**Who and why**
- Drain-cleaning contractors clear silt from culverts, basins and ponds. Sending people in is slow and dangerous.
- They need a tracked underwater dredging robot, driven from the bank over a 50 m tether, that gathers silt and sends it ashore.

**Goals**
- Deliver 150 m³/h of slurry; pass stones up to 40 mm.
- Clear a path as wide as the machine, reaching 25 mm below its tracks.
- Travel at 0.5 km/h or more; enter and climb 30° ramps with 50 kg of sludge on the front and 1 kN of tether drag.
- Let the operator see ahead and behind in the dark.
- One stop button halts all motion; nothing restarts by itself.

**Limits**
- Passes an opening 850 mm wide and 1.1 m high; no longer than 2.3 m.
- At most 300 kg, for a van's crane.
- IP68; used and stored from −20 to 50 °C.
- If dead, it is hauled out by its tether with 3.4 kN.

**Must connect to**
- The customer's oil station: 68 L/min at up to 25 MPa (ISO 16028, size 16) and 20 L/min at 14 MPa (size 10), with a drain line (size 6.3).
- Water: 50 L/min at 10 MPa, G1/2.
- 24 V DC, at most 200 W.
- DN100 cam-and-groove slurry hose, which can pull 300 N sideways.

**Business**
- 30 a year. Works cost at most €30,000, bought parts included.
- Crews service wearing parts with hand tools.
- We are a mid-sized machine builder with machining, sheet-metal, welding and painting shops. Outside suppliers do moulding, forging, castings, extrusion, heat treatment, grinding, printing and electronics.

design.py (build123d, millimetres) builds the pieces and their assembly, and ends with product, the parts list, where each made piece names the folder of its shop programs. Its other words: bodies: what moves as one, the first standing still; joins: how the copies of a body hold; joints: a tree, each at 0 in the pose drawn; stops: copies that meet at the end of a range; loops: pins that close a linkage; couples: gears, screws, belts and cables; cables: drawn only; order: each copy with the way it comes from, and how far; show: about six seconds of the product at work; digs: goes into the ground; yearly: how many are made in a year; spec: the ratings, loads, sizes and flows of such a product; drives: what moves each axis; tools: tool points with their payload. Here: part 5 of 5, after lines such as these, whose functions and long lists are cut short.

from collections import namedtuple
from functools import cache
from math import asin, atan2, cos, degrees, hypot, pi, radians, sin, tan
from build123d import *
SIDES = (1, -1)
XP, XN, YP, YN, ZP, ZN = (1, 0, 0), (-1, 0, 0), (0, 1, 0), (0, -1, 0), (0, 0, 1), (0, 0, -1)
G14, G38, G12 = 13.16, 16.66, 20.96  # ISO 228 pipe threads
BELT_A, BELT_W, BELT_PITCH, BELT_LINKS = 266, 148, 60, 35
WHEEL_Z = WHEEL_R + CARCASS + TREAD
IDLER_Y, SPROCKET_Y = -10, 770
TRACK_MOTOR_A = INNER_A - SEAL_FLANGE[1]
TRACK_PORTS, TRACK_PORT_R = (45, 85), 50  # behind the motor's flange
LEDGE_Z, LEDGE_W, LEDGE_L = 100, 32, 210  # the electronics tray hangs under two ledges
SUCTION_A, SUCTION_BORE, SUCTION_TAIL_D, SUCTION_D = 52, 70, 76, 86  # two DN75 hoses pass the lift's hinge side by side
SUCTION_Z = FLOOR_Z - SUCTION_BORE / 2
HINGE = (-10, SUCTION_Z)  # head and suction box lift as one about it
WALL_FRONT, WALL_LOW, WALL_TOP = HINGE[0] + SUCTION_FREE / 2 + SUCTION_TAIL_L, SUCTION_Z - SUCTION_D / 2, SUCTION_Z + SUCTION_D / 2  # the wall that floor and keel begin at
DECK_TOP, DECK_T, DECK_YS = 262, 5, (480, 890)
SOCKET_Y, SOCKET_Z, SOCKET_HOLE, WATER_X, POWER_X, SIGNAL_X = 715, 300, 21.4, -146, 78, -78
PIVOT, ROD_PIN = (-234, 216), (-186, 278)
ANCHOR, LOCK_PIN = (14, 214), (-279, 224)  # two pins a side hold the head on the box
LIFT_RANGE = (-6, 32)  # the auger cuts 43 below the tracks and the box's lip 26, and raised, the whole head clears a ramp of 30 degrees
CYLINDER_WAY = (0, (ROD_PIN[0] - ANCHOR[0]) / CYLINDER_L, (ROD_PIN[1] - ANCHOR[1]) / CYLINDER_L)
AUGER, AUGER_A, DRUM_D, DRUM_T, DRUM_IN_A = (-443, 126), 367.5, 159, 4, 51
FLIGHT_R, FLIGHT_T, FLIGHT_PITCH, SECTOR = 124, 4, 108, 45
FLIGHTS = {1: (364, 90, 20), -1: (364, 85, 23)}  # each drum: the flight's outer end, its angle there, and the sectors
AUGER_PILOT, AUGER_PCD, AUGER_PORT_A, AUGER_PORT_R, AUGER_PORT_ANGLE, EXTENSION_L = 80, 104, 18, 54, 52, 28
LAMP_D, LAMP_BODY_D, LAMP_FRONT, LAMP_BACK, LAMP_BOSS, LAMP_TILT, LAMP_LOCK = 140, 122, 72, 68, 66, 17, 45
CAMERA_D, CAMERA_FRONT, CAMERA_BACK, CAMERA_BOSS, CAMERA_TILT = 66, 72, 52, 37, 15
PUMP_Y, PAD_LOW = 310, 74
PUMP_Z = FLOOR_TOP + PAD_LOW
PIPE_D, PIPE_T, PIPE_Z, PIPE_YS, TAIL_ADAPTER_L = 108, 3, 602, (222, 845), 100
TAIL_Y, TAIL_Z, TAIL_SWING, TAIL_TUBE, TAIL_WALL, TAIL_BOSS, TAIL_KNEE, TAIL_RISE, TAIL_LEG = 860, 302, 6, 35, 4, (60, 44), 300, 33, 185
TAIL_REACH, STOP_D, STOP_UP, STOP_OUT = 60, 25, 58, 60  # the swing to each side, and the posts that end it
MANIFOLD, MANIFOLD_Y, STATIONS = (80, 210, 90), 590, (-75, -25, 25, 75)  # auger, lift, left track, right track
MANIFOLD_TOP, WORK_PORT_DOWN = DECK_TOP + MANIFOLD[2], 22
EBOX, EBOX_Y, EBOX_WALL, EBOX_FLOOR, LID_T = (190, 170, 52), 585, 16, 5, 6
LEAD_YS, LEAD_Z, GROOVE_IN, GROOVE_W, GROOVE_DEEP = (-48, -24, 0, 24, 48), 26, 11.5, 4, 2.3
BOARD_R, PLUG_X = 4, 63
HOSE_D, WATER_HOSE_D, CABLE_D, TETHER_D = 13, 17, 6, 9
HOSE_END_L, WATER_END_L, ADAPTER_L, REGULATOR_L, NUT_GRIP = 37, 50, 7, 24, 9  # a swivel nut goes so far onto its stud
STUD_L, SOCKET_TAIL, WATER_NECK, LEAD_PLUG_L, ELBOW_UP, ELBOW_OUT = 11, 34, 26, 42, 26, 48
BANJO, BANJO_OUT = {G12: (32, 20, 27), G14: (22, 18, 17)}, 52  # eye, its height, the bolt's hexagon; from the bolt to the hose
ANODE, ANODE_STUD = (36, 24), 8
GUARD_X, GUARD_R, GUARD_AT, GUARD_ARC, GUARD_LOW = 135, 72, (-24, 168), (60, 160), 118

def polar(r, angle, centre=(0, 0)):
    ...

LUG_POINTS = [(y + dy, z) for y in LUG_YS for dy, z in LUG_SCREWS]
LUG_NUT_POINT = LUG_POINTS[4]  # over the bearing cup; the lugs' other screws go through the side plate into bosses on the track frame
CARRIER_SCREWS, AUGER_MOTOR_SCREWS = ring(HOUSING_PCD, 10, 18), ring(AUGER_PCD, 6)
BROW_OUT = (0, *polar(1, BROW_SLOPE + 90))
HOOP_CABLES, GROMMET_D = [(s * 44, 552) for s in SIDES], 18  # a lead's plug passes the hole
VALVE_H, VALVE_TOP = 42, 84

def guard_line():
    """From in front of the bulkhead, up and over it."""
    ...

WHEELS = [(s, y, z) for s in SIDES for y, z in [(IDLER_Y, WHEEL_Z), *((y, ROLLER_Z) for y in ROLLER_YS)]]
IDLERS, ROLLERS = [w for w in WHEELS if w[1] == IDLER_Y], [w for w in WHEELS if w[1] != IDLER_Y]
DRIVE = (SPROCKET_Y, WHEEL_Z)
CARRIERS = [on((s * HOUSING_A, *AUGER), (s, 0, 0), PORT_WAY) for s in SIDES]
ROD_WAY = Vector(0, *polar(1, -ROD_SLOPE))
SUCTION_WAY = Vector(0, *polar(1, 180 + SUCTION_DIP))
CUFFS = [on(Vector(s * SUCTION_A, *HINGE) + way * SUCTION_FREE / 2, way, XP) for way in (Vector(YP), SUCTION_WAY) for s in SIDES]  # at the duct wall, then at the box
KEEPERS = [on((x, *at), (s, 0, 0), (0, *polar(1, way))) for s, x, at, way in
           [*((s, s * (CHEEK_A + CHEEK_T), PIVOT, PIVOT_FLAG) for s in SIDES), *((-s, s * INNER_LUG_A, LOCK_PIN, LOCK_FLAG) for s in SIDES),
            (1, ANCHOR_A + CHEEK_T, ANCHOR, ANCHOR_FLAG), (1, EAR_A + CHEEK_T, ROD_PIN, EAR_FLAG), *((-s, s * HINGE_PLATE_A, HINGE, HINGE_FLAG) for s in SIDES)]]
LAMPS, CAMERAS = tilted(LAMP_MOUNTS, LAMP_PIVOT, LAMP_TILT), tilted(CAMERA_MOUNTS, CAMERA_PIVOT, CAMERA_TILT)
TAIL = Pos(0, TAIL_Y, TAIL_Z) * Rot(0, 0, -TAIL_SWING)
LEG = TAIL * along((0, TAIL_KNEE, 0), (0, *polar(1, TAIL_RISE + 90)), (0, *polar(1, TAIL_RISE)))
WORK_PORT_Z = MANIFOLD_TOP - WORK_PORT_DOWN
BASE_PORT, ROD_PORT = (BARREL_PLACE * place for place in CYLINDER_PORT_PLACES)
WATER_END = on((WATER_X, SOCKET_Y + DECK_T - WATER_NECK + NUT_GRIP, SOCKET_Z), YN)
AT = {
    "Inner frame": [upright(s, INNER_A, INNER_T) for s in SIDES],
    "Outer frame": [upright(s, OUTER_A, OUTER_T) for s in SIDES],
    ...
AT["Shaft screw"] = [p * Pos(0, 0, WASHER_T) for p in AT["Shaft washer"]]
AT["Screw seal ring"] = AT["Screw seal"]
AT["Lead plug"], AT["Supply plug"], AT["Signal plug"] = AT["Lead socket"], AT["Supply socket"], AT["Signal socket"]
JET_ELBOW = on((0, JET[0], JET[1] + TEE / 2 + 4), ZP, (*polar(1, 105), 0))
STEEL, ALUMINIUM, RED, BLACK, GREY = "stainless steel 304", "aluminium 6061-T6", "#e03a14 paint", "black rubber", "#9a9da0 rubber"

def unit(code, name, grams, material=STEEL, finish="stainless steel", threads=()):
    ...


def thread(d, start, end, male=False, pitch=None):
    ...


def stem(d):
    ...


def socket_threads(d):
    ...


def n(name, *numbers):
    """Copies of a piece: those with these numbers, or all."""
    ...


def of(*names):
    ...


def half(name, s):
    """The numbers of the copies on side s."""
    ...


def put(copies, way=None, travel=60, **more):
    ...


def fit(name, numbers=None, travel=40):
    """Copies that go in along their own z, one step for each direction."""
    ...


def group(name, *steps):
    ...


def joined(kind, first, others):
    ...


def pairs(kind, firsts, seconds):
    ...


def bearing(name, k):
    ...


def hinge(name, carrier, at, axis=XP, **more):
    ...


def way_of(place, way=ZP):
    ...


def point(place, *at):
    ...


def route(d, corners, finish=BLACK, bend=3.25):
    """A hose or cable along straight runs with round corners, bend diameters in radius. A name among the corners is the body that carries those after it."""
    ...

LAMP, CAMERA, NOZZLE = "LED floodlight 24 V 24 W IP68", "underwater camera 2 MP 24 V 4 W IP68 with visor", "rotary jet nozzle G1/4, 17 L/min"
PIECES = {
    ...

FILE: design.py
    **unit("bulkhead water coupling G1/2 with 60 degree cone", "Water socket", 190, threads=[thread(G12, (0, 0, 0), (0, 0, -WATER_NECK), True)]),
    **unit("wet-mate power socket, 2 poles, 24 V, 16 A a contact, keyed, IP68", "Tether socket", 160, threads=[thread(G12, (0, 0, 0), (0, 0, -18), True)]),
    **unit("wet-mate signal socket, 16 poles, 3 A a contact, keyed, IP68", "Tether signal socket", 160, threads=[thread(G12, (0, 0, 0), (0, 0, -18), True)]),
    **unit("lock nut G1/2", "Socket nut", 16, threads=[thread(G12, (0, 0, 0), (0, 0, 7))]),
    **unit("screw plug DIN 908 G1/4", "Port plug", 15, threads=stem(G14)), **unit("screw plug DIN 908 G3/8", "Jet plug", 32, threads=stem(G38)),
    **unit("rubber sealing plug for a 33 mm bore", "Hub cap", 8, "rubber NBR", "#85898c rubber"), **unit("ribbed rubber hose guard 14 x 30", "Hose guard", 110, "rubber EPDM", BLACK),
    **unit("split rubber grommet 6 x 18 x 4", "Grommet", 3, "rubber EPDM", BLACK), **unit("rubber sealing bush for an 18 mm pipe in a 25 mm hole", "Port bush", 5, "rubber NBR", BLACK),
    **unit("rubber grommet 21 x 28 x 5", "Pipe grommet", 5, "rubber NBR", BLACK), **unit("rubber grommet 13 x 18 x 5", "Drain grommet", 3, "rubber NBR", BLACK),
    **unit("wet-mate bulkhead socket M12 x 1.5, 4 poles, IP68", "Lead socket", 22, threads=socket_threads(12)),
    **unit("wet-mate bulkhead power socket M16 x 1.5, 2 poles, 16 A a contact, keyed, IP68, with wires of 2.5 mm2", "Supply socket", 34, threads=socket_threads(16)),
    **unit("wet-mate bulkhead socket M16 x 1.5, 16 poles, 3 A a contact, keyed, IP68", "Signal socket", 34, threads=socket_threads(16)),
    **unit("wet-mate plug, 4 poles, IP68, moulded on its lead", "Lead plug", 12, "PA6", "black plastic", [thread(12, (0, 0, 7), (0, 0, 17), pitch=1.5)]),
    **unit("wet-mate power plug, 2 poles, 16 A a contact, keyed, IP68, moulded on its lead of 2 x 2.5 mm2", "Supply plug", 18, "PA6", "black plastic", [thread(16, (0, 0, 7), (0, 0, 17), pitch=1.5)]),
    **unit("wet-mate plug, 16 poles, 3 A a contact, keyed, IP68, moulded on its lead of 16 x 0.25 mm2 in twisted pairs", "Signal plug", 18, "PA6", "black plastic", [thread(16, (0, 0, 7), (0, 0, 17), pitch=1.5)]),
    **unit("zinc anode 36 x 24 with M6 stud", "Anode", 170, "zinc", "zinc steel", [thread(6, (0, 0, 0), (0, 0, -ANODE_STUD), True)]),  # one on each aluminium piece
    **unit(NOZZLE, "Nozzle nipple", 110, "brass C360", "brass", stem(G14)), **unit(NOZZLE, "Nozzle", 120, "PA6", "#14a9e6 plastic"),
    **unit(LAMP, "Lamp", 1500, "aluminium A380", "#b4b8b8 paint", [thread(8, (s * LAMP_BOSS, 0, 0), (s * (LAMP_BOSS - 12), 0, 0)) for s in SIDES]), **unit(LAMP, "Lamp lens", 90, "glass", "#c9d6de plastic"),
    **unit(CAMERA, "Camera", 1100, threads=[thread(6, (s * CAMERA_BOSS, 0, 0), (s * (CAMERA_BOSS - 10), 0, 0)) for s in SIDES]), **unit(CAMERA, "Camera glass", 22, "glass", "#1b2233 plastic"),
    **unit("cam-and-groove clamp coupler DN100, weld end, with two levers", "Cam coupler", 2300), **unit("cam-and-groove adapter DN100, weld end", "Hose adapter", 1700),
    **unit("butt-weld elbow 90 degrees, 108 x 3", "Pipe elbow", 1400),
}

TRACKS = (("left", 1, 1), ("right", -1, 2))
WHEEL_NAMES = [f"{side} {wheel}" for side, _, _ in TRACKS for wheel in ("idler", "front roller", "middle roller", "rear roller")]
WHEEL_COPIES = [("Idler", IDLERS.index(w) + 1) if w in IDLERS else ("Roller", ROLLERS.index(w) + 1) for w in WHEELS]
DRUM_SECTORS = {1: range(1, FLIGHTS[1][2] + 1), -1: range(FLIGHTS[1][2] + 1, len(AT["Flight sector"]) + 1)}
BOX_COPIES = of("Box front", "Box back", "Box end", "Box shoe", "Shoe screw", "Shoe nut", "Grate bar", "Box arm", "Box gusset", "Box outlet", "Pivot lug")
CARRIER_COPIES = ["Motor carrier-1", "Bearing carrier-1"]

BODIES = {
    "frame": ["Floor-1"],
    **{f"{side} track": [*n("Sprocket", k), *n("Sprocket hub", k), *n("Sprocket screw", *half("Sprocket screw", s)), *n("Hub bearing inner", k), *n("Track motor shaft", k),
                         f"Shaft washer-{k}", f"Shaft screw-{k}", f"Hub cap-{k + 2}"] for side, s, k in TRACKS},
    **{name: [*n(*copy), *n("Wheel bearing outer", 2 * i + 1, 2 * i + 2), *n("Wheel seal", 2 * i + 1, 2 * i + 2)] for i, (name, copy) in enumerate(zip(WHEEL_NAMES, WHEEL_COPIES))},
    "head": [*BOX_COPIES, *of("Hood", "Cheek", "Inner lug", "Ear", "Brow", "Rod pin", "Auger housing", "Auger motor", "Motor carrier", "Bearing carrier", "Carrier ring", "Carrier screw", "Auger motor screw",
                              "Screw seal", "Screw seal ring", "Drum wiper", "Port extension", "Port bush", "Jet tube", "Jet tee", "Jet end", "Jet plug",
                              "Nozzle nipple", "Nozzle", "Jet elbow", "Jet clamp", "Jet rod", "Rod saddle", "Clamp cap", "Clamp screw", "Tower", "Tower gusset", "Tower washer", "Tower bolt",
                              "Window panel", "Panel screw", "Panel nut"),
             *n("Bush", 1, 2), *n("Pivot pin", 1, 2, 3, 4), *n("Pin keeper", 1, 2, 3, 4, 6), *n("Keeper screw", 1, 2, 3, 4, 6), *n("Auger bearing outer", 1, 2, 3, 4),
             *n("Hub seal", 3, 4), *n("Hose end", 9, 10), *n("Mount nut", 1, 2, 3, 4), *n("Riser spacer", 1, 2), "Port plug-4", *n("Suction tail", 3, 4), *n("Suction cuff", 3, 4), *n("Suction clamp", 3, 4),
             *(f"{name}-1" for name in ("Lamp bracket", "Lamp", "Lamp lens", "Camera riser", "Camera bracket", "Camera", "Camera glass")),
             *(f"{name} screw-{k}" for name in ("Lamp foot", "Lamp pivot", "Camera foot", "Camera pivot") for k in (1, 2))],
    "auger": [*of("Auger motor shaft", "Auger spindle", "Spindle nut", "Drum", "Drum disc", "Drum screw", "Flight sector"), *n("Hub cap", 1, 2), *n("Auger bearing inner", 1, 2, 3, 4)],
    "barrel": [*of("Cylinder barrel", "Cylinder banjo", "Cylinder banjo bolt"), "Port adapter-7", "Hose end-11", "Bush-3"],
    "rod": ["Cylinder rod-1", *n("Bush", 4, 5)],
    "impeller": [*of("Impeller", "Pump shaft", "Impeller key", "Seal head", "Pump motor shaft"), *n("Pump bearing inner", 1, 2), "Shaft washer-3", "Shaft screw-3"],
    "tail": of("Tail boss", "Tail arm", "Tail leg", "Tail eye", "Grip saddle", "Grip strap", "Tether sleeve", "Grip screw", "Grip nut", "Tail bush"),
}

# All welds are TIG with 308L filler, pickled and passivated. A track frame is welded with its roller axles screwed in as gauges, and a mandrel through the seats of motor and cup.
JOINS = [
    *joined("weld", "Floor-1", of("Chassis side", "Duct wall", "Keel", "Keel flange")), ["Keel-1", "Keel flange-1", "weld"],
    *joined("weld", "Duct wall-1", [*of("Chassis side", "Keel", "Runner", "Hinge plate"), *n("Suction tail", 1, 2)]),
    *joined("weld", "Cross beam-1", of("Chassis side", "Runner", "Hinge plate", "Beam gusset", "Anchor lug")), *pairs("weld", n("Hinge plate"), n("Beam gusset")),
    *(weld for _, s, k in TRACKS for weld in joined("weld", f"Chassis side-{k}", [f"Tray ledge-{k}", *n("Track nut", *half("Track nut", s))]) + joined("weld", f"Tray ledge-{k}", n("Tray nut", *half("Tray nut", s)))),
    *pairs("clamp", n("Suction tail"), n("Suction cuff")), *pairs("clamp", n("Suction cuff"), n("Suction clamp")),
    ["Bulkhead-1", "Hose bracket-1", "weld"], ["Hose bracket-1", "Hose guard-1", "press"],
    *joined("weld", "Deck-1", of("Chassis side", "Socket plate", "Tail brace", "Tail post", "Tail stop")), *joined("weld", "Tail brace-1", of("Chassis side", "Tail post", "Tail stop")),
    *(weld for _, s, k in TRACKS for weld in joined("weld", f"Fork bar-{k}", n("Fork leg", *half("Fork leg", s)))),
    *(weld for _, s, k in TRACKS for frame in ("Inner frame", "Outer frame") for weld in joined("weld", f"{frame}-{k}", [*n("Track tie", *half("Track tie", s)), f"Tension plate-{k}"])),
    *(weld for _, s, k in TRACKS for weld in joined("weld", f"Outer frame-{k}", n("Plate boss", *half("Plate boss", s)))),
    *pairs("weld", [f"{frame}-{k}" for _, _, k in TRACKS for frame in ("Inner frame", "Inner frame", "Outer frame", "Outer frame")], n("Guide rail")),
    # Wheels, cups and carriers are filled with waterproof grease, so that depth finds no air to squeeze behind the seals.
    *(press for i, (wheel, k) in enumerate(WHEEL_COPIES) for j in (2 * i + 1, 2 * i + 2) for press in
      pairs("press", [f"{wheel}-{k}", f"{wheel}-{k}", f"{wheel} axle-{k}"], [f"Wheel bearing outer-{j}", f"Wheel seal-{j}", f"Wheel bearing inner-{j}"])),
    *(snap for i, (wheel, k) in enumerate(WHEEL_COPIES) for snap in joined("snap", f"{wheel} axle-{k}", n("Wheel circlip", 2 * i + 1, 2 * i + 2))),
    *pairs("snap", n("Bearing cup"), n("Cup circlip")),
    *pairs("press", n("Sprocket hub"), n("Hub bearing inner", 1, 2)), *pairs("press", n("Bearing cup") + CARRIER_COPIES + n("Seal carrier"), n("Hub seal")), *pairs("press", n("Bearing cup"), n("End cap")),
    *(press for _, _, k in TRACKS for j in (2 * k - 1, 2 * k) for press in pairs("press", [f"Auger spindle-{k}", CARRIER_COPIES[k - 1]], [f"Auger bearing inner-{j}", f"Auger bearing outer-{j}"])),
    *joined("press", "Auger housing-1", n("Port bush")),
    *joined("weld", "Box front-1", of("Box back", "Box end", "Box gusset", "Pivot lug", "Grate bar")), *joined("weld", "Box back-1", of("Box end", "Box arm", "Box outlet", "Grate bar")),
    *pairs("weld", n("Box outlet"), n("Suction tail", 3, 4)),
    *([f"Box gusset-{k}", f"{plate}-{k}", "weld"] for k in (1, 2) for plate in ("Box arm", "Pivot lug")),
    *joined("weld", "Box shoe-1", n("Shoe nut")), *joined("weld", "Hoop-1", of("Coupling plate", "Hoop nut")),
    *pairs("press", [*n("Box arm"), "Cylinder barrel-1", "Cylinder rod-1", "Cylinder rod-1"], n("Bush")), *joined("press", "Tail boss-1", n("Tail bush")),
    *joined("weld", "Hood-1", of("Cheek", "Inner lug", "Ear", "Brow")), *joined("weld", "Brow-1", of("Cheek", "Ear")), *joined("weld", "Auger housing-1", n("Ear")),
    *pairs("weld", of("Pivot pin", "Rod pin", "Lift pin"), n("Pin keeper")), *pairs("weld", n("Drum"), n("Drum disc")), *pairs("press", of("Auger spindle", "Sprocket hub"), n("Hub cap")),
    *(weld for _, s, k in TRACKS for weld in joined("weld", f"Drum-{k}", n("Flight sector", *DRUM_SECTORS[s]))),  # neighbouring sectors are also welded across their root gap
    *joined("weld", "Jet tube-1", of("Jet tee", "Jet end")), *pairs("weld", n("Jet clamp"), n("Jet rod")), *pairs("weld", n("Cheek"), n("Rod saddle")),
    *joined("clamp", "Jet tube-1", [*n("Jet clamp"), *n("Clamp cap", 1, 2)]), *pairs("clamp", n("Jet rod"), n("Rod saddle")), *pairs("clamp", n("Jet rod"), n("Clamp cap", 3, 4)),
    *joined("weld", "Tower-1", n("Tower gusset")), *joined("weld", "Cover-1", of("Cover roof", "Cover step")), ["Cover roof-1", "Cover step-1", "weld"],
    *joined("press", "Pump shaft-1", n("Pump bearing inner", 1, 2)), ["Pump housing-1", "Oil seal-1", "press"],
    ["Pump shaft-1", "Seal head-1", "press"], ["Pump cover-1", "Seal seat-1", "press"],  # each grips by its rubber; the spring stands on the impeller, and with the slurry's pressure keeps the seat on its shoulder
    ["Riser adapter-1", "Cam coupler-1", "clamp"],  # the levers' cams draw the adapter onto the coupler's gasket
    ["Cam coupler-1", "Pipe elbow-1", "weld"], *joined("weld", "Pipe-1", of("Pipe elbow", "Pipe sleeve", "Hose adapter", "Pipe stand")),
    *joined("weld", "Tail arm-1", of("Tail boss", "Tail leg")), *joined("weld", "Tail leg-1", of("Tail eye", "Grip saddle")), *joined("weld", "Grip strap-1", n("Grip saddle")),
    *pairs("clamp", n("Grip strap"), n("Tether sleeve")),
]


def wheel_steps(i, s):
    (wheel, k), out, back, (first, second) = WHEEL_COPIES[i], (s, 0, 0), (-s, 0, 0), (2 * i + 1, 2 * i + 2)
    return group(WHEEL_NAMES[i], put(f"{wheel}-{k}"), put(bearing("Wheel bearing", first), back, 30), put(f"{wheel} axle-{k}", back, 110), put(bearing("Wheel bearing", second), out, 40),
                 put(f"Wheel circlip-{first}", back, 25), put(f"Wheel circlip-{second}", out, 25), put(f"Wheel seal-{first}", back, 45), put(f"Wheel seal-{second}", out, 25))


def track_steps(side, s, k):
    out, back, wheels, nut_screw = (s, 0, 0), (-s, 0, 0), range(4 * k - 4, 4 * k), half("Lug screw", s)[LUG_POINTS.index(LUG_NUT_POINT)]

    def own(name, travel=40):
        return fit(name, half(name, s), travel)
    return [*(wheel_steps(i, s) for i in wheels),
            group(f"{side} fork", put(f"Fork bar-{k}"), put(f"Fork leg-{2 * k - 1}", back), put(f"Fork leg-{2 * k}", out), put(f"@{side} idler", YN, 170), own("Guide screw")),
            group(f"{side} jack", put(f"Tension bolt-{k}"), put(f"Tension nut-{k}", YN, 80)),
            group(f"{side} sprocket", put(f"Sprocket hub-{k}"), put(f"Sprocket-{k}", out, 70), own("Sprocket screw")),
            group(f"{side} cup", put(f"Bearing cup-{k}"), put(f"Hub seal-{k}", back, 15)),
            group(f"{side} seal", put(f"Seal carrier-{k}"), put(f"Hub seal-{k + 4}", out, 15)),
            group(f"{side} motor", put([f"Track motor-{k}", f"Track motor shaft-{k}"]), put(f"Motor ring-{k + 1}", out, 60), put(f"@{side} seal", out, 60)),
            group(f"{side} plate", put(f"Side plate-{k}"), put([f"Lifting lug-{2 * k}", f"Name plate-{k}"], out), fit("Lug screw", [nut_screw]), own("Lug nut"), own("Name plate screw")),
            group(f"{side} outer frame", put(f"Outer frame-{k}"), put(n("Guide rail", 4 * k - 1, 4 * k), back), own("Plate boss")),
            group(f"{side} track", put(f"Inner frame-{k}"), put([*n("Track tie", *half("Track tie", s)), f"Tension plate-{k}"], out), put(n("Guide rail", 4 * k - 3, 4 * k - 2), out), put(f"@{side} outer frame", out),
                  put(f"@{side} jack", path=[[0, 60, 0], [0, 0, 90]]), *(put("@" + WHEEL_NAMES[i], ZN, 90) for i in wheels[1:]), own("Roller screw"),
                  put(f"@{side} sprocket", path=[[s * 5, 0, 0], [0, 180, 0]]), put(f"@{side} motor", back, 70), put(f"Shaft washer-{k}", out, 110), put(f"Shaft screw-{k}", out, 125),
                  *(put(f"Track motor screw-{2 * k - j}", path=[[-s * 52, 0, 0], [0, way * 60, 0]]) for j, way in zip((1, 0), SIDES)),
                  put(n("Track motor nut", *half("Track motor nut", s)), path=[[s * 18, 0, 0], [0, 0, 110]]), put(f"@{side} cup", out, 50),
                  put(bearing("Hub bearing", k), out, 40), own("Cup screw"), put(f"Cup circlip-{k}", out, 25), put(f"Hub cap-{k + 2}", out, 35), put(f"End cap-{k}", out, 15)),
            put(f"@{side} track", out, 200), *own("Track bolt", 170), put(f"@{side} fork", YN, 200), *own("Idler screw"),
            put(f"Track belt-{k}", in_place="wound"),  # an endless belt, slid over the wheels with the idler drawn right back
            put(f"@{side} plate", out), *own("Plate screw"), put(f"Lifting lug-{2 * k - 1}", out), *fit("Lug screw", [j for j in half("Lug screw", s) if j != nut_screw])]


def drum_steps(side, s, k):
    sectors = [put(f"Flight sector-{j}", way_of(AT["Flight sector"][j - 1], XP), 50) for j in DRUM_SECTORS[s]]
    return [group(f"{side} drum", put(f"Drum-{k}"), put(f"Drum disc-{k}", (s, 0, 0), 120), sectors),
            group(f"{side} carrier", put(CARRIER_COPIES[k - 1]), put(f"Carrier ring-{k}", in_place="opened"), put(bearing("Auger bearing", 2 * k - 1), (-s, 0, 0), 55), put(bearing("Auger bearing", 2 * k), (s, 0, 0), 35),
                  put(f"Hub seal-{k + 2}", (s, 0, 0), 15), put(f"Auger spindle-{k}", (s, 0, 0), 115), put(f"Spindle nut-{k}", (-s, 0, 0), 35), put(f"Hub cap-{k}", (s, 0, 0), 20))]


def auger_steps(side, s, k):
    out, motor_screws = (s, 0, 0), []
    for j, (x, y) in enumerate(AUGER_MOTOR_SCREWS if s > 0 else (), 1):
        motor_screws += [group(f"sealed screw {j}", put(f"Auger motor screw-{j}"), put([f"Screw seal-{j}", f"Screw seal ring-{j}"], XN, 40)),
                         put(f"@sealed screw {j}", path=[[48, 0, 0], list(way_of(CARRIERS[0], (x / 4, y / 4, 0))), [260, 0, 0]])]
    return [put(f"Drum wiper-{k}", in_place="opened"), put(f"@{side} carrier", out, 70), *fit("Carrier screw", half("Carrier screw", s), 140), *motor_screws,
            put(f"@{side} drum", out, 330), *fit("Drum screw", half("Drum screw", s), 130)]


def hose_steps(*ends):
    """A cuff goes onto its tail with its clamp."""
    return [step for k in ends for step in (group(f"cuff {k}", put(f"Suction cuff-{k}"), put(f"Suction clamp-{k}", way_of(CUFFS[k - 1]), 35)), put(f"@cuff {k}", way_of(CUFFS[k - 1], ZN), 45))]


def mount_steps(k):
    two = (2 * k - 1, 2 * k)
    return [put(f"Camera riser-{k}", ZP), put(n("Riser spacer", *two), XP), put([f"Lamp bracket-{k}", f"Camera bracket-{k}"], ZP), *fit("Lamp foot screw", two), *fit("Camera foot screw", two, 50), *fit("Mount nut", range(4 * k - 3, 4 * k + 1), 20),
            put([f"Camera-{k}", f"Camera glass-{k}"], ZP), *fit("Camera pivot screw", two, 13), put([f"Lamp-{k}", f"Lamp lens-{k}"], ZP, 120), *fit("Lamp pivot screw", two, 15)]


LEG_UP, LEG_WAY = way_of(LEG, YP), way_of(LEG)
ORDER = [
    put("Floor-1"), put("Keel-1", ZN), put("Keel flange-1", YP), put("Duct wall-1", YN), put(n("Suction tail", 1, 2), YN), put(of("Runner", "Hinge plate"), YN), put("Cross beam-1", ZP),
    put(n("Beam gusset"), YN), put(n("Anchor lug"), ZP),
    put("Chassis side-1", XP), put("Chassis side-2", XN), *fit("Track nut", travel=15), put(n("Tray ledge"), ZN), put("Deck-1", ZP),
    put("Tail brace-1", ZN), put(of("Socket plate", "Tail post", "Tail stop", "Tray nut"), ZP), put("Tow bar-1", YP), *fit("Tow bar washer"), *fit("Tow bar screw"), *fit("Nose screw"),

    put("Duct gasket-1", YP), put("Keel end-1", YP), *fit("Duct screw", travel=20), *hose_steps(1, 2),
    *(step for track in TRACKS for step in track_steps(*track)),

    *(group(f"pin {k}", put(pin), put(f"Pin keeper-{k}", way_of(KEEPERS[k - 1]))) for k, pin in enumerate(of("Pivot pin", "Rod pin", "Lift pin"), 1)),
    group("shoe", put("Box shoe-1"), fit("Shoe nut")),
    group("suction box", put("Box front-1"), put(n("Grate bar"), YP), put("Box back-1", YP), put("Box end-1", XP), put("Box end-2", XN), put(of("Box arm", "Box outlet"), YP),
          put(n("Suction tail", 3, 4), -SUCTION_WAY), put(n("Box gusset"), YP), put(n("Pivot lug"), ZP), fit("Bush", (1, 2), 20), put("@shoe", ZN), fit("Shoe screw"), hose_steps(3, 4)),
    put("@suction box", YN, 200), put(n("Thrust washer"), ZN, 60), *(put(f"@pin {k + 6}", path=[[-s * 30, 0, 0], [0, 0, -60]]) for _, s, k in TRACKS), *fit("Keeper bolt", travel=15),
    group("bulkhead", put("Bulkhead-1"), put("Hose bracket-1", YN)), put("@bulkhead", ZP, 120), *fit("Bulkhead washer"), *fit("Bulkhead bolt"),
    put(n("Motor banjo"), path=[[0, 0, 2], [0, 200, 0]]), *fit("Motor banjo bolt", travel=130),

    group("valve block", put("Manifold-1"), fit("Port plug", (2, 3)), fit("Valve line coupling"), fit("Anode", (1,)), fit("Port adapter", range(1, 7)), fit("Flow regulator"),
          fit("Hose end", range(1, 9)), fit("Valve"), fit("Valve screw", travel=70)),
    put("@valve block", ZP), *fit("Manifold screw", travel=25), put(of("Water socket", "Tether socket", "Tether signal socket"), YP), *fit("Socket nut", travel=32), put("Water hose end-1", YN, 20),
    group("electronics", put("Electronics box-1"), fit("Lead socket"), fit("Supply socket"), fit("Signal socket"), fit("Anode", (2,)), put("Control board-1", ZP), fit("Board screw", travel=50), put("Lid ring-1", ZP), put("Electronics lid-1", ZP), fit("Lid screw"),
          put("Tray-1", ZN), fit("Box foot screw")),
    put("@electronics", ZN, 90), *fit("Tray screw"), *fit("Lead plug", travel=15), *fit("Supply plug", travel=15), *fit("Signal plug", travel=15),

    group("pump rotor", put("Pump shaft-1"), put(bearing("Pump bearing", 1), ZN, 120), put(bearing("Pump bearing", 2), ZP)),
    group("pump cover", put("Pump cover-1"), put("Seal seat-1", ZN), put("Oil room ring-1", in_place="opened"), put("Volute ring-1", in_place="opened")),  # O-rings are stretched into their grooves
    group("wear plate", put("Wear plate-1"), put("Volute ring-2", in_place="opened")), group("riser", put("Riser adapter-1"), put("Riser ring-1", in_place="opened")),
    group("pump head", put("Pump housing-1"), put("@pump rotor", ZP, 220), put("Bearing sleeve-1", ZP, 80), put("Motor ring-1", ZP), put(of("Pump motor", "Pump motor shaft"), ZP, 90), fit("Pump motor screw", travel=100),
          put("Oil seal-1", ZN, 100), put("@pump cover", ZN, 90), fit("Pump housing screw"), put("Seal head-1", ZN, 80), put("Impeller key-1", XP), put("Impeller-1", ZN), put("Shaft washer-3", ZN), put("Shaft screw-3", ZN),
          fit("Port plug", (1,)), fit("Anode", (3,))),
    group("pump", put("Volute-1"), put("@wear plate", ZN), put("@pump head", ZP, 100), fit("Pump cover screw"), put("@riser", ZP), fit("Adapter screw", travel=16)),
    put("Inlet gasket-1", ZP), put("@pump", ZP, 300), *fit("Pump foot screw"),

    *(step for track in TRACKS for step in drum_steps(*track)),
    group("jet bar", put("Jet tube-1"), put("Jet tee-1", XP, 300), put("Jet end-1", XP), put("Jet end-2", XN), fit("Jet plug"), *(put([f"Nozzle nipple-{k}", f"Nozzle-{k}"], ZN) for k in (1, 2, 3)), put("Jet elbow-1", ZP)),
    *(group(f"{side} rod", put(f"Jet clamp-{k}"), put(f"Jet rod-{k}", ROD_WAY)) for side, _, k in TRACKS),
    group("tower", put("Tower-1"), put(n("Tower gusset"), YN, 100), put("Window panel-1", YP), fit("Panel screw"), fit("Panel nut"), mount_steps(1)),
    group("head", put("Hood-1"), put(n("Ear"), (0, *polar(1, 66)), 150), put("Auger housing-1", (0, *polar(1, 240)), 150), put(of("Cheek", "Inner lug"), ZP), put("Brow-1", BROW_OUT),
          put(of("Auger motor", "Auger motor shaft"), XP, 500), fit("Port plug", (4,), 20), fit("Port bush", travel=150), fit("Port extension", travel=150), fit("Hose end", (9, 10), 150), *(auger_steps(*track) for track in TRACKS),
          *(step for side, s, k in TRACKS for step in [put(f"Rod saddle-{k}", (s, 0, 0)), put(f"@{side} rod", (s, 0, 0)), put(f"Clamp cap-{k + 2}", (s, 0, 0))]), fit("Clamp screw", range(5, 9)),
          put("@tower", BROW_OUT), fit("Tower washer"), fit("Tower bolt"), put("@jet bar", -ROD_WAY), put(n("Clamp cap", 1, 2), -ROD_WAY), fit("Clamp screw", range(1, 5))),
    group("cylinder", put(of("Cylinder barrel", "Cylinder rod")), fit("Bush", (3, 4, 5), 20), fit("Port adapter", (7,)), fit("Hose end", (11,)), put("Cylinder banjo-1", XP), put("Cylinder banjo bolt-1", XP)),
    put("@cylinder", ZP, 200), put("@pin 5", XP, 40), *fit("Keeper screw", (5,), 15),
    put("@head", YN, 200), *(put(f"@pin {k}", way_of(KEEPERS[k - 1]), 36) for k in (1, 2)), put("@pin 6", XP, 100), *fit("Keeper screw", (1, 2, 6), 15),
    *(put(copy, path=[[-s * 36, 0, 0], [0, 110, 130], [0, 0, 450]]) for _, s, k in TRACKS for copy in (f"@pin {k + 2}", f"Keeper screw-{k + 2}")),
    put("Hose guard-1", in_place="threaded"),  # onto its hose

    group("tail", put("Tail arm-1"), put("Tail boss-1", way_of(TAIL, YN)), put("Tail leg-1", LEG_WAY), put("Tail eye-1", LEG_WAY), put(n("Grip saddle"), LEG_UP), put("Grip strap-1", LEG_UP),
          fit("Tail bush", travel=20), put("Tether sleeve-1", LEG_UP, 100), put("Tether sleeve-2", LEG_UP), put("Grip strap-2", LEG_UP), fit("Grip screw"), fit("Grip nut", travel=15)),
    put("@tail", ZP), put("Post washer-1", ZP), put("Post screw-1", ZP),
    group("cover", put("Cover-1"), put("Cover step-1", ZP, 150), put("Cover roof-1", ZP)), put("@cover", ZP, 400), *fit("Cover screw"),
    group("hoop", put("Hoop-1"), fit("Hoop nut"), put("Coupling plate-1", YP), put(n("Grommet"), ZP, 10)),
    put("@hoop", ZP, 300), *fit("Hoop screw"),
    *(step for pipe, rubber, coupling in zip(of("Pump pipe", "Drain pipe"), of("Pipe grommet", "Drain grommet"), of("Pump line coupling", "Drain coupling"))
      for step in (group(pipe.lower(), put(pipe), put(rubber, YN, 300), put(coupling, YP, 20)), put("@" + pipe.lower(), YP, 300))),
    group("pipe", put("Pipe-1"), put("Pipe sleeve-1", YP, 250), put("Hose adapter-1", YP), put("Pipe elbow-1", YN), put("Cam coupler-1", ZN), put("Pipe stand-1", ZN)),
    put("@pipe", ZP, 100), *fit("Stand screw", travel=17),
    group("gantry", put("Gantry-1"), mount_steps(2)), put("@gantry", ZP, 250), *fit("Gantry screw"),
]

# Supply rails; power station, water station and console stand on the surface, and the tether plugs in at the rear.
# - Pump oil, 68 L/min at up to 25 MPa: quick couplings behind the hoop, two pipes to the pump motor, and its case drain back.
#   The drain's coupling has a size of its own, so that no pressure hose fits it.
# - Motion oil, up to 20 L/min, held at 14 MPa by the station: valve line couplings, manifold galleries, valves 1 to 4, two DN6 hoses to each drive.
#   The valves meter it: auger 5.7 L/min for 18 r/min, left and right track 3.7 each for 0.6 km/h. Two flow regulators hold the lift to 1 L/min at any load: 3.8 s for its stroke.
# - Water, 50 L/min: water socket, DN10 hose, jet elbow, tee, three nozzles.
# - 24 V, 10 A, isolated, from the console, which makes up the 3.3 V lost in 50 m of 4 mm2 by the board's reading of its rail. Plus and minus have connectors and a lead of their own:
#   tether socket (16 A a contact), lead of 2 x 2.5 mm2, supply plug and socket (16 A a contact), wires of 2.5 mm2, J1 (12 A) and fuse F1 (10 A) on the control board.
#   Its low-side switches pulse the eight valve coils (1.25 A each, four at a time) and drive the two lamps (1 A each); it feeds the two cameras (0.2 A each) and passes their video pairs
#   to the tether. Commands come over RS-485. The leak probe is two bare wires on a header of the board, which are not drawn
# - Signals, none fused above 0.5 A, come by the second plug of the tether's cable: tether signal socket (3 A a contact), lead of 16 x 0.25 mm2, signal plug and socket (3 A a contact).
#   Eight poles go to J2 (RS-485, two video pairs, permit and its return), six to J3 (stop and reset), and two are spare. They are isolated at the surface, so no load returns through them.
# - 5 V, 0.1 A, from the board's regulator: controller and transceiver.
# - The stop has two channels, one on the plus side and one on the minus side, so that a short between them blows their fuse. Each contact of the console's button feeds one of two
#   force-guided relays, K1 and K2, whose contacts lie in series in the valves' rail; the valves centre by spring, and their closed ports hold auger, lift and tracks.
#   Each relay holds itself, so after a stop, a cut tether or a lost supply it stays off. Only the console's reset button closes them again, through start relay K3, and only if both
#   have dropped: a welded contact or a bridged channel bars the restart. The controller switches K1's coil too; it reads K3 and the link between the contacts before it lets K1 close.
#   The same rail goes back up the tether, through its own fuse, as the permit (0.1 A). The permit starts nothing: it is one input of the stations' own latching stop relay, and two further
#   contacts of the button go straight to the others. That relay lets the normally open unloading valves dump pump oil, motion oil and jet water until it is reset and each is started anew.
# - Each lead plugs into a wet-mate socket on the electronics box, whose wires go on to their plug on the board; it has a service loop, so that the box can be lowered, which is not drawn
# Hoses and cables are tied to each other and to the chassis, clear of its edges; the ties and the tether itself are not drawn
LANE = 129
STATION_YS = [MANIFOLD_Y + y for y in STATIONS]
MOTOR_Y, MOTOR_Z = SPROCKET_Y - BANJO_OUT, WHEEL_Z + TRACK_PORT_R + BANJO[G12][1] / 2
HOSE_ENDS = [point(place, 0, 0, HOSE_END_L) for place in AT["Hose end"]]


def from_valve(s, station, lane=LANE):
    end = HOSE_ENDS[SIDES.index(s) * len(STATIONS) + station]
    return [end, (s * lane, *end[1:])]


def track_hoses(s, station):
    """The far one crosses under the deck, over the electronics box."""
    (near, far), y, cross = (s * (TRACK_MOTOR_A - back) for back in TRACK_PORTS), STATION_YS[station], 618 - 22 * s
    return [route(HOSE_D, [*from_valve(s, station), (near, y + 4, MOTOR_Z), (near, MOTOR_Y, MOTOR_Z)]),
            route(HOSE_D, [*from_valve(-s, station), (-s * LANE, cross, 216 + 8 * s), (far, cross, 186), (far, MOTOR_Y - 16, MOTOR_Z), (far, MOTOR_Y, MOTOR_Z)])]


def auger_hose(s):
    """Both pass the pump on the right."""
    lane = 10 * s - 118
    over = [(LANE, 425, WORK_PORT_Z), (lane, 425, WORK_PORT_Z)] * (s > 0)
    return route(HOSE_D, [*from_valve(s, 0), *over, (lane, 250, WORK_PORT_Z), (lane, 30, 270), "head", (lane + 8, s * 5 - 215, s * 4 + 322), (s * AUGER_PORT_A, -272, 345), HOSE_ENDS[8 + SIDES.index(s)]])


def lift_hoses():
    """The one to the rod's side hangs in a free loop of 340 in front of the bulkhead, which it draws on as the cylinder swings up."""
    line, base, tail = guard_line(), HOSE_ENDS[10], point(ROD_PORT, BANJO_OUT, 0, BANJO[G14][1] / 2)
    down = route(HOSE_D, [*from_valve(1, 1, 150), (150, 230, 290), line @ 1 + (line % 1) * 40, line @ 1])
    loop = [["frame", list(line @ 0), list(ZN)], ["frame", [GUARD_X + 5, -128, GUARD_LOW - 47], [0.1, -0.88, -0.47]], ["frame", [GUARD_X + 1, -172, GUARD_LOW - 50], [-0.3, -0.9, 0.32]],
            ["head", [71, -206, 110], [-0.74, 0.26, 0.62]], ["barrel", list(tail), list(way_of(ROD_PORT, XN))]]
    down["through"] += [["frame", list(line @ (k / 8)), list(-(line % (k / 8)))] for k in range(7, 0, -1)] + loop
    return [down, route(HOSE_D, [*from_valve(-1, 1, 150), (-146, 200, 320), (-146, 60, 240), "barrel", (-140, *base[1:]), base])]


def suction_hose(rear, front):
    """Its length between the cuffs."""
    ends = (("frame", rear, ZN), ("head", front, ZP))
    return {"d": SUCTION_D, "finish": GREY, "through": [[body, list(cuff.position), list(way_of(cuff, way))] for body, cuff, way in ends]}


def into_box(s, k, drop_y=None, lane=158):
    """Down through the deck, along the chassis side, and through its socket to the board."""
    y, z = EBOX_Y + LEAD_YS[k], LEDGE_Z + LEAD_Z
    down = [(s * 106, drop_y, 270), (s * lane, drop_y, 228), (s * lane, y, 172)] if drop_y else []
    return [*down, (s * lane, y, z), (s * PLUG_X, y, z)]


def tether_lead(s, x, drop_y, lane=167):
    """From its socket on the deck, down between the track hoses."""
    return [(x, SOCKET_Y + DECK_T - SOCKET_TAIL, SOCKET_Z), (x, drop_y, SOCKET_Z), (s * 150, drop_y, 246), (s * lane, drop_y - 4, 190), *into_box(s, 4, lane=lane)]


def valve_cable(station, s, k, drop_y, loop=0):
    y, top = STATION_YS[station], MANIFOLD_TOP + VALVE_TOP - 14
    out = [(s * 156, y + loop, top), (s * 178, y + loop, top - 84)] if loop else [(s * 110, y, top)]
    return [(s * 14, y, top), (s * 45, y, top), *out, (s * 106, drop_y, 330), *into_box(s, k, drop_y)]


def lamp_lead(k):
    return [point(LAMPS[k], 0, -LAMP_BODY_D / 2 - 22 - out, 24 - LAMP_BACK) for out in (0, 26)]


def camera_lead(k):
    return [point(CAMERAS[k], 0, 0, -CAMERA_BACK - 26 - out) for out in (0, 38)]


def from_head(lead, s):
    """Down behind the tower, and past the pump on the right."""
    lane = 5 * s - 85
    return ["head", *lead, (s * 70, lead[1][1] + 4, 570), (s * 70, -296, 480), (s * 70, -296, 385), (s * 6 - 66, -240, 362), "frame", (lane, -20, 292), (lane, 190, 346), (lane, 464, 346),
            (lane, 464, 292), (s * 146, 464, 292), (s * 146, 464, 160), (s * 152, 504, 150), *into_box(s, 0)]


def from_gantry(lead, s, k):
    """Down beside the pipe, and in under it."""
    x, y = HOOP_CABLES[SIDES.index(s)]
    return [*lead, (s * 86, y - 26, 690), (s * 86, y - 18, 590), (x, y, 545), (x, y, 488), (s * 122, 540, 462), (s * 122, 540, 330), *into_box(s, k, 540)]


CABLES = [
    *track_hoses(1, 2), *track_hoses(-1, 3), *(auger_hose(s) for s in SIDES), *lift_hoses(),
    route(WATER_HOSE_D, [point(WATER_END, 0, 0, WATER_END_L), (WATER_X, 560, SOCKET_Z), (-167, 400, SOCKET_Z), (-167, -30, 290), "head", (-172, -235, 368), (-190, -395, 392), point(JET_ELBOW, 118, 0, 70),
                         point(JET_ELBOW, 62, 0, 70)], "#8c9094 plastic", 6),
    route(TETHER_D, tether_lead(1, POWER_X, 640)), route(TETHER_D, tether_lead(-1, SIGNAL_X, 651)),  # 24 V, and the signals
    route(CABLE_D, valve_cable(0, -1, 2, 590)), route(CABLE_D, valve_cable(1, -1, 3, 640)), route(CABLE_D, valve_cable(2, 1, 2, 590)), route(CABLE_D, valve_cable(3, 1, 3, 682, 45), "#e0506a rubber"),
    route(CABLE_D, from_head(lamp_lead(0), 1)), route(CABLE_D, from_head(camera_lead(0), -1)), route(CABLE_D, from_gantry(camera_lead(1), 1, 1)), route(CABLE_D, from_gantry(lamp_lead(1), -1, 1)),
    *(suction_hose(*cuffs) for cuffs in zip(CUFFS[:2], CUFFS[2:])),
]

product = {
    "name": "Tracked underwater dredging robot",
    "yearly": 30,
    "pieces": PIECES,
    "bodies": BODIES,
    "joins": JOINS,
    "joints": [
        *(hinge(f"{side} track", "frame", (s * BELT_A, *DRIVE)) for side, s, _ in TRACKS),
        *(hinge(name, "frame", (s * BELT_A, y, z)) for name, (s, y, z) in zip(WHEEL_NAMES, WHEELS)),
        {**hinge("lift", "frame", (0, *HINGE), XN, range=list(LIFT_RANGE)), "moves": "head"},
        hinge("auger", "head", (0, *AUGER)),
        hinge("impeller", "frame", (0, PUMP_Y, PUMP_Z), ZN),
        hinge("barrel", "frame", (0, *ANCHOR)),
        {"name": "stroke", "type": "slide", "on": "barrel", "moves": "rod", "at": [0, *ROD_PIN], "axis": list(CYLINDER_WAY)},
        hinge("tail", "frame", (0, TAIL_Y, TAIL_Z), ZP, range=[TAIL_SWING - TAIL_REACH, TAIL_SWING + TAIL_REACH], holds_by="load"),
    ],
    "stops": [{"joint": "tail", "at": TAIL_SWING - s * TAIL_REACH, "between": ["Tail arm-1", f"Tail stop-{k}"]} for _, s, k in TRACKS]
    + [{"joint": "lift", "at": end, "between": of("Cylinder rod", "Cylinder barrel")} for end in LIFT_RANGE],
    "loops": [{"between": ["rod", "head"], "at": [0, *ROD_PIN], "axis": list(XP)}],
    # Each belt runs round sprocket and idler and passes under its three rollers, which the robot's weight presses onto it
    "couples": [{"follows": name, "drive": f"{side} track", "between": [f"Sprocket-{k}", *n(*WHEEL_COPIES[i])], "belt": f"Track belt-{k}"}
                for side, _, k in TRACKS for i, name in enumerate(WHEEL_NAMES) if name.startswith(side)],
    # Rated at 10 MPa and peak at 14 MPa, 85% efficient; the pump at 18 and 25 MPa. The lift pulls with 942 mm2 on a lever of 112 when down and 78 when up, and is rated by the shorter.
    "drives": [
        *({"joint": f"{side} track", "by": [f"Track motor-{k}", f"Track motor shaft-{k}"], "rated": 270, "peak": 375, "speed": 111} for side, _, k in TRACKS),
        {"joint": "lift", "by": of("Cylinder barrel", "Cylinder rod"), "rated": 600, "peak": 840, "speed": 9, "brake": True},  # no brake: the cylinder's load-holding valve locks it
        {"joint": "auger", "by": of("Auger motor", "Auger motor shaft"), "rated": 425, "peak": 595, "speed": 108},
        {"joint": "impeller", "by": of("Pump motor", "Pump motor shaft"), "rated": 78, "peak": 108, "speed": 12000},
    ],
    "tools": [{"on": "Auger housing-1", "at": [0, AUGER[0], AUGER[1] - FLIGHT_R], "payload_kg": 50}],  # sludge on the flights, an estimate
    "cables": CABLES,
    "digs": of("Flight sector", "Box front", "Box back", "Box end", "Box shoe", "Shoe screw", "Shoe nut", "Grate bar", "Box outlet"),
    "order": ORDER,
    "show": [
        {"move": {"lift": LIFT_RANGE[1], "left track": 90, "right track": -90}, "seconds": 1.5},
        {"move": {"lift": 0, "left track": 240, "right track": 60, "auger": 160, "impeller": 1440}, "seconds": 1.5},
        {"move": {"left track": 570, "right track": 390, "auger": 490, "impeller": 4320}, "seconds": 3, "steady": True},
    ],
    "spec": {"grams": 300000, "size": [735, 2000, None], "volts": 24, "watts": 200, "ip": 68,
             "flows": [{"of": "water", "bar": 2, "in": [SUCTION_A, WALL_FRONT - 20, SUCTION_Z], "out": [0, PIPE_YS[1] + TAIL_ADAPTER_L - 10, PIPE_Z], "bore": 50}],
             "loads": [{"in": "Jet tube-1", "bar": 100}, {"in": "Volute-1", "bar": 3}, {"joint": "lift", "newton_metres": 840},
                       {"on": "Tail eye-1", "newtons": 3400, "way": list(way_of(TAIL, YP)), "at": list(point(LEG, 0, 0, TAIL_LEG + 45))}]},  # the dead robot, hauled out by its tether
}
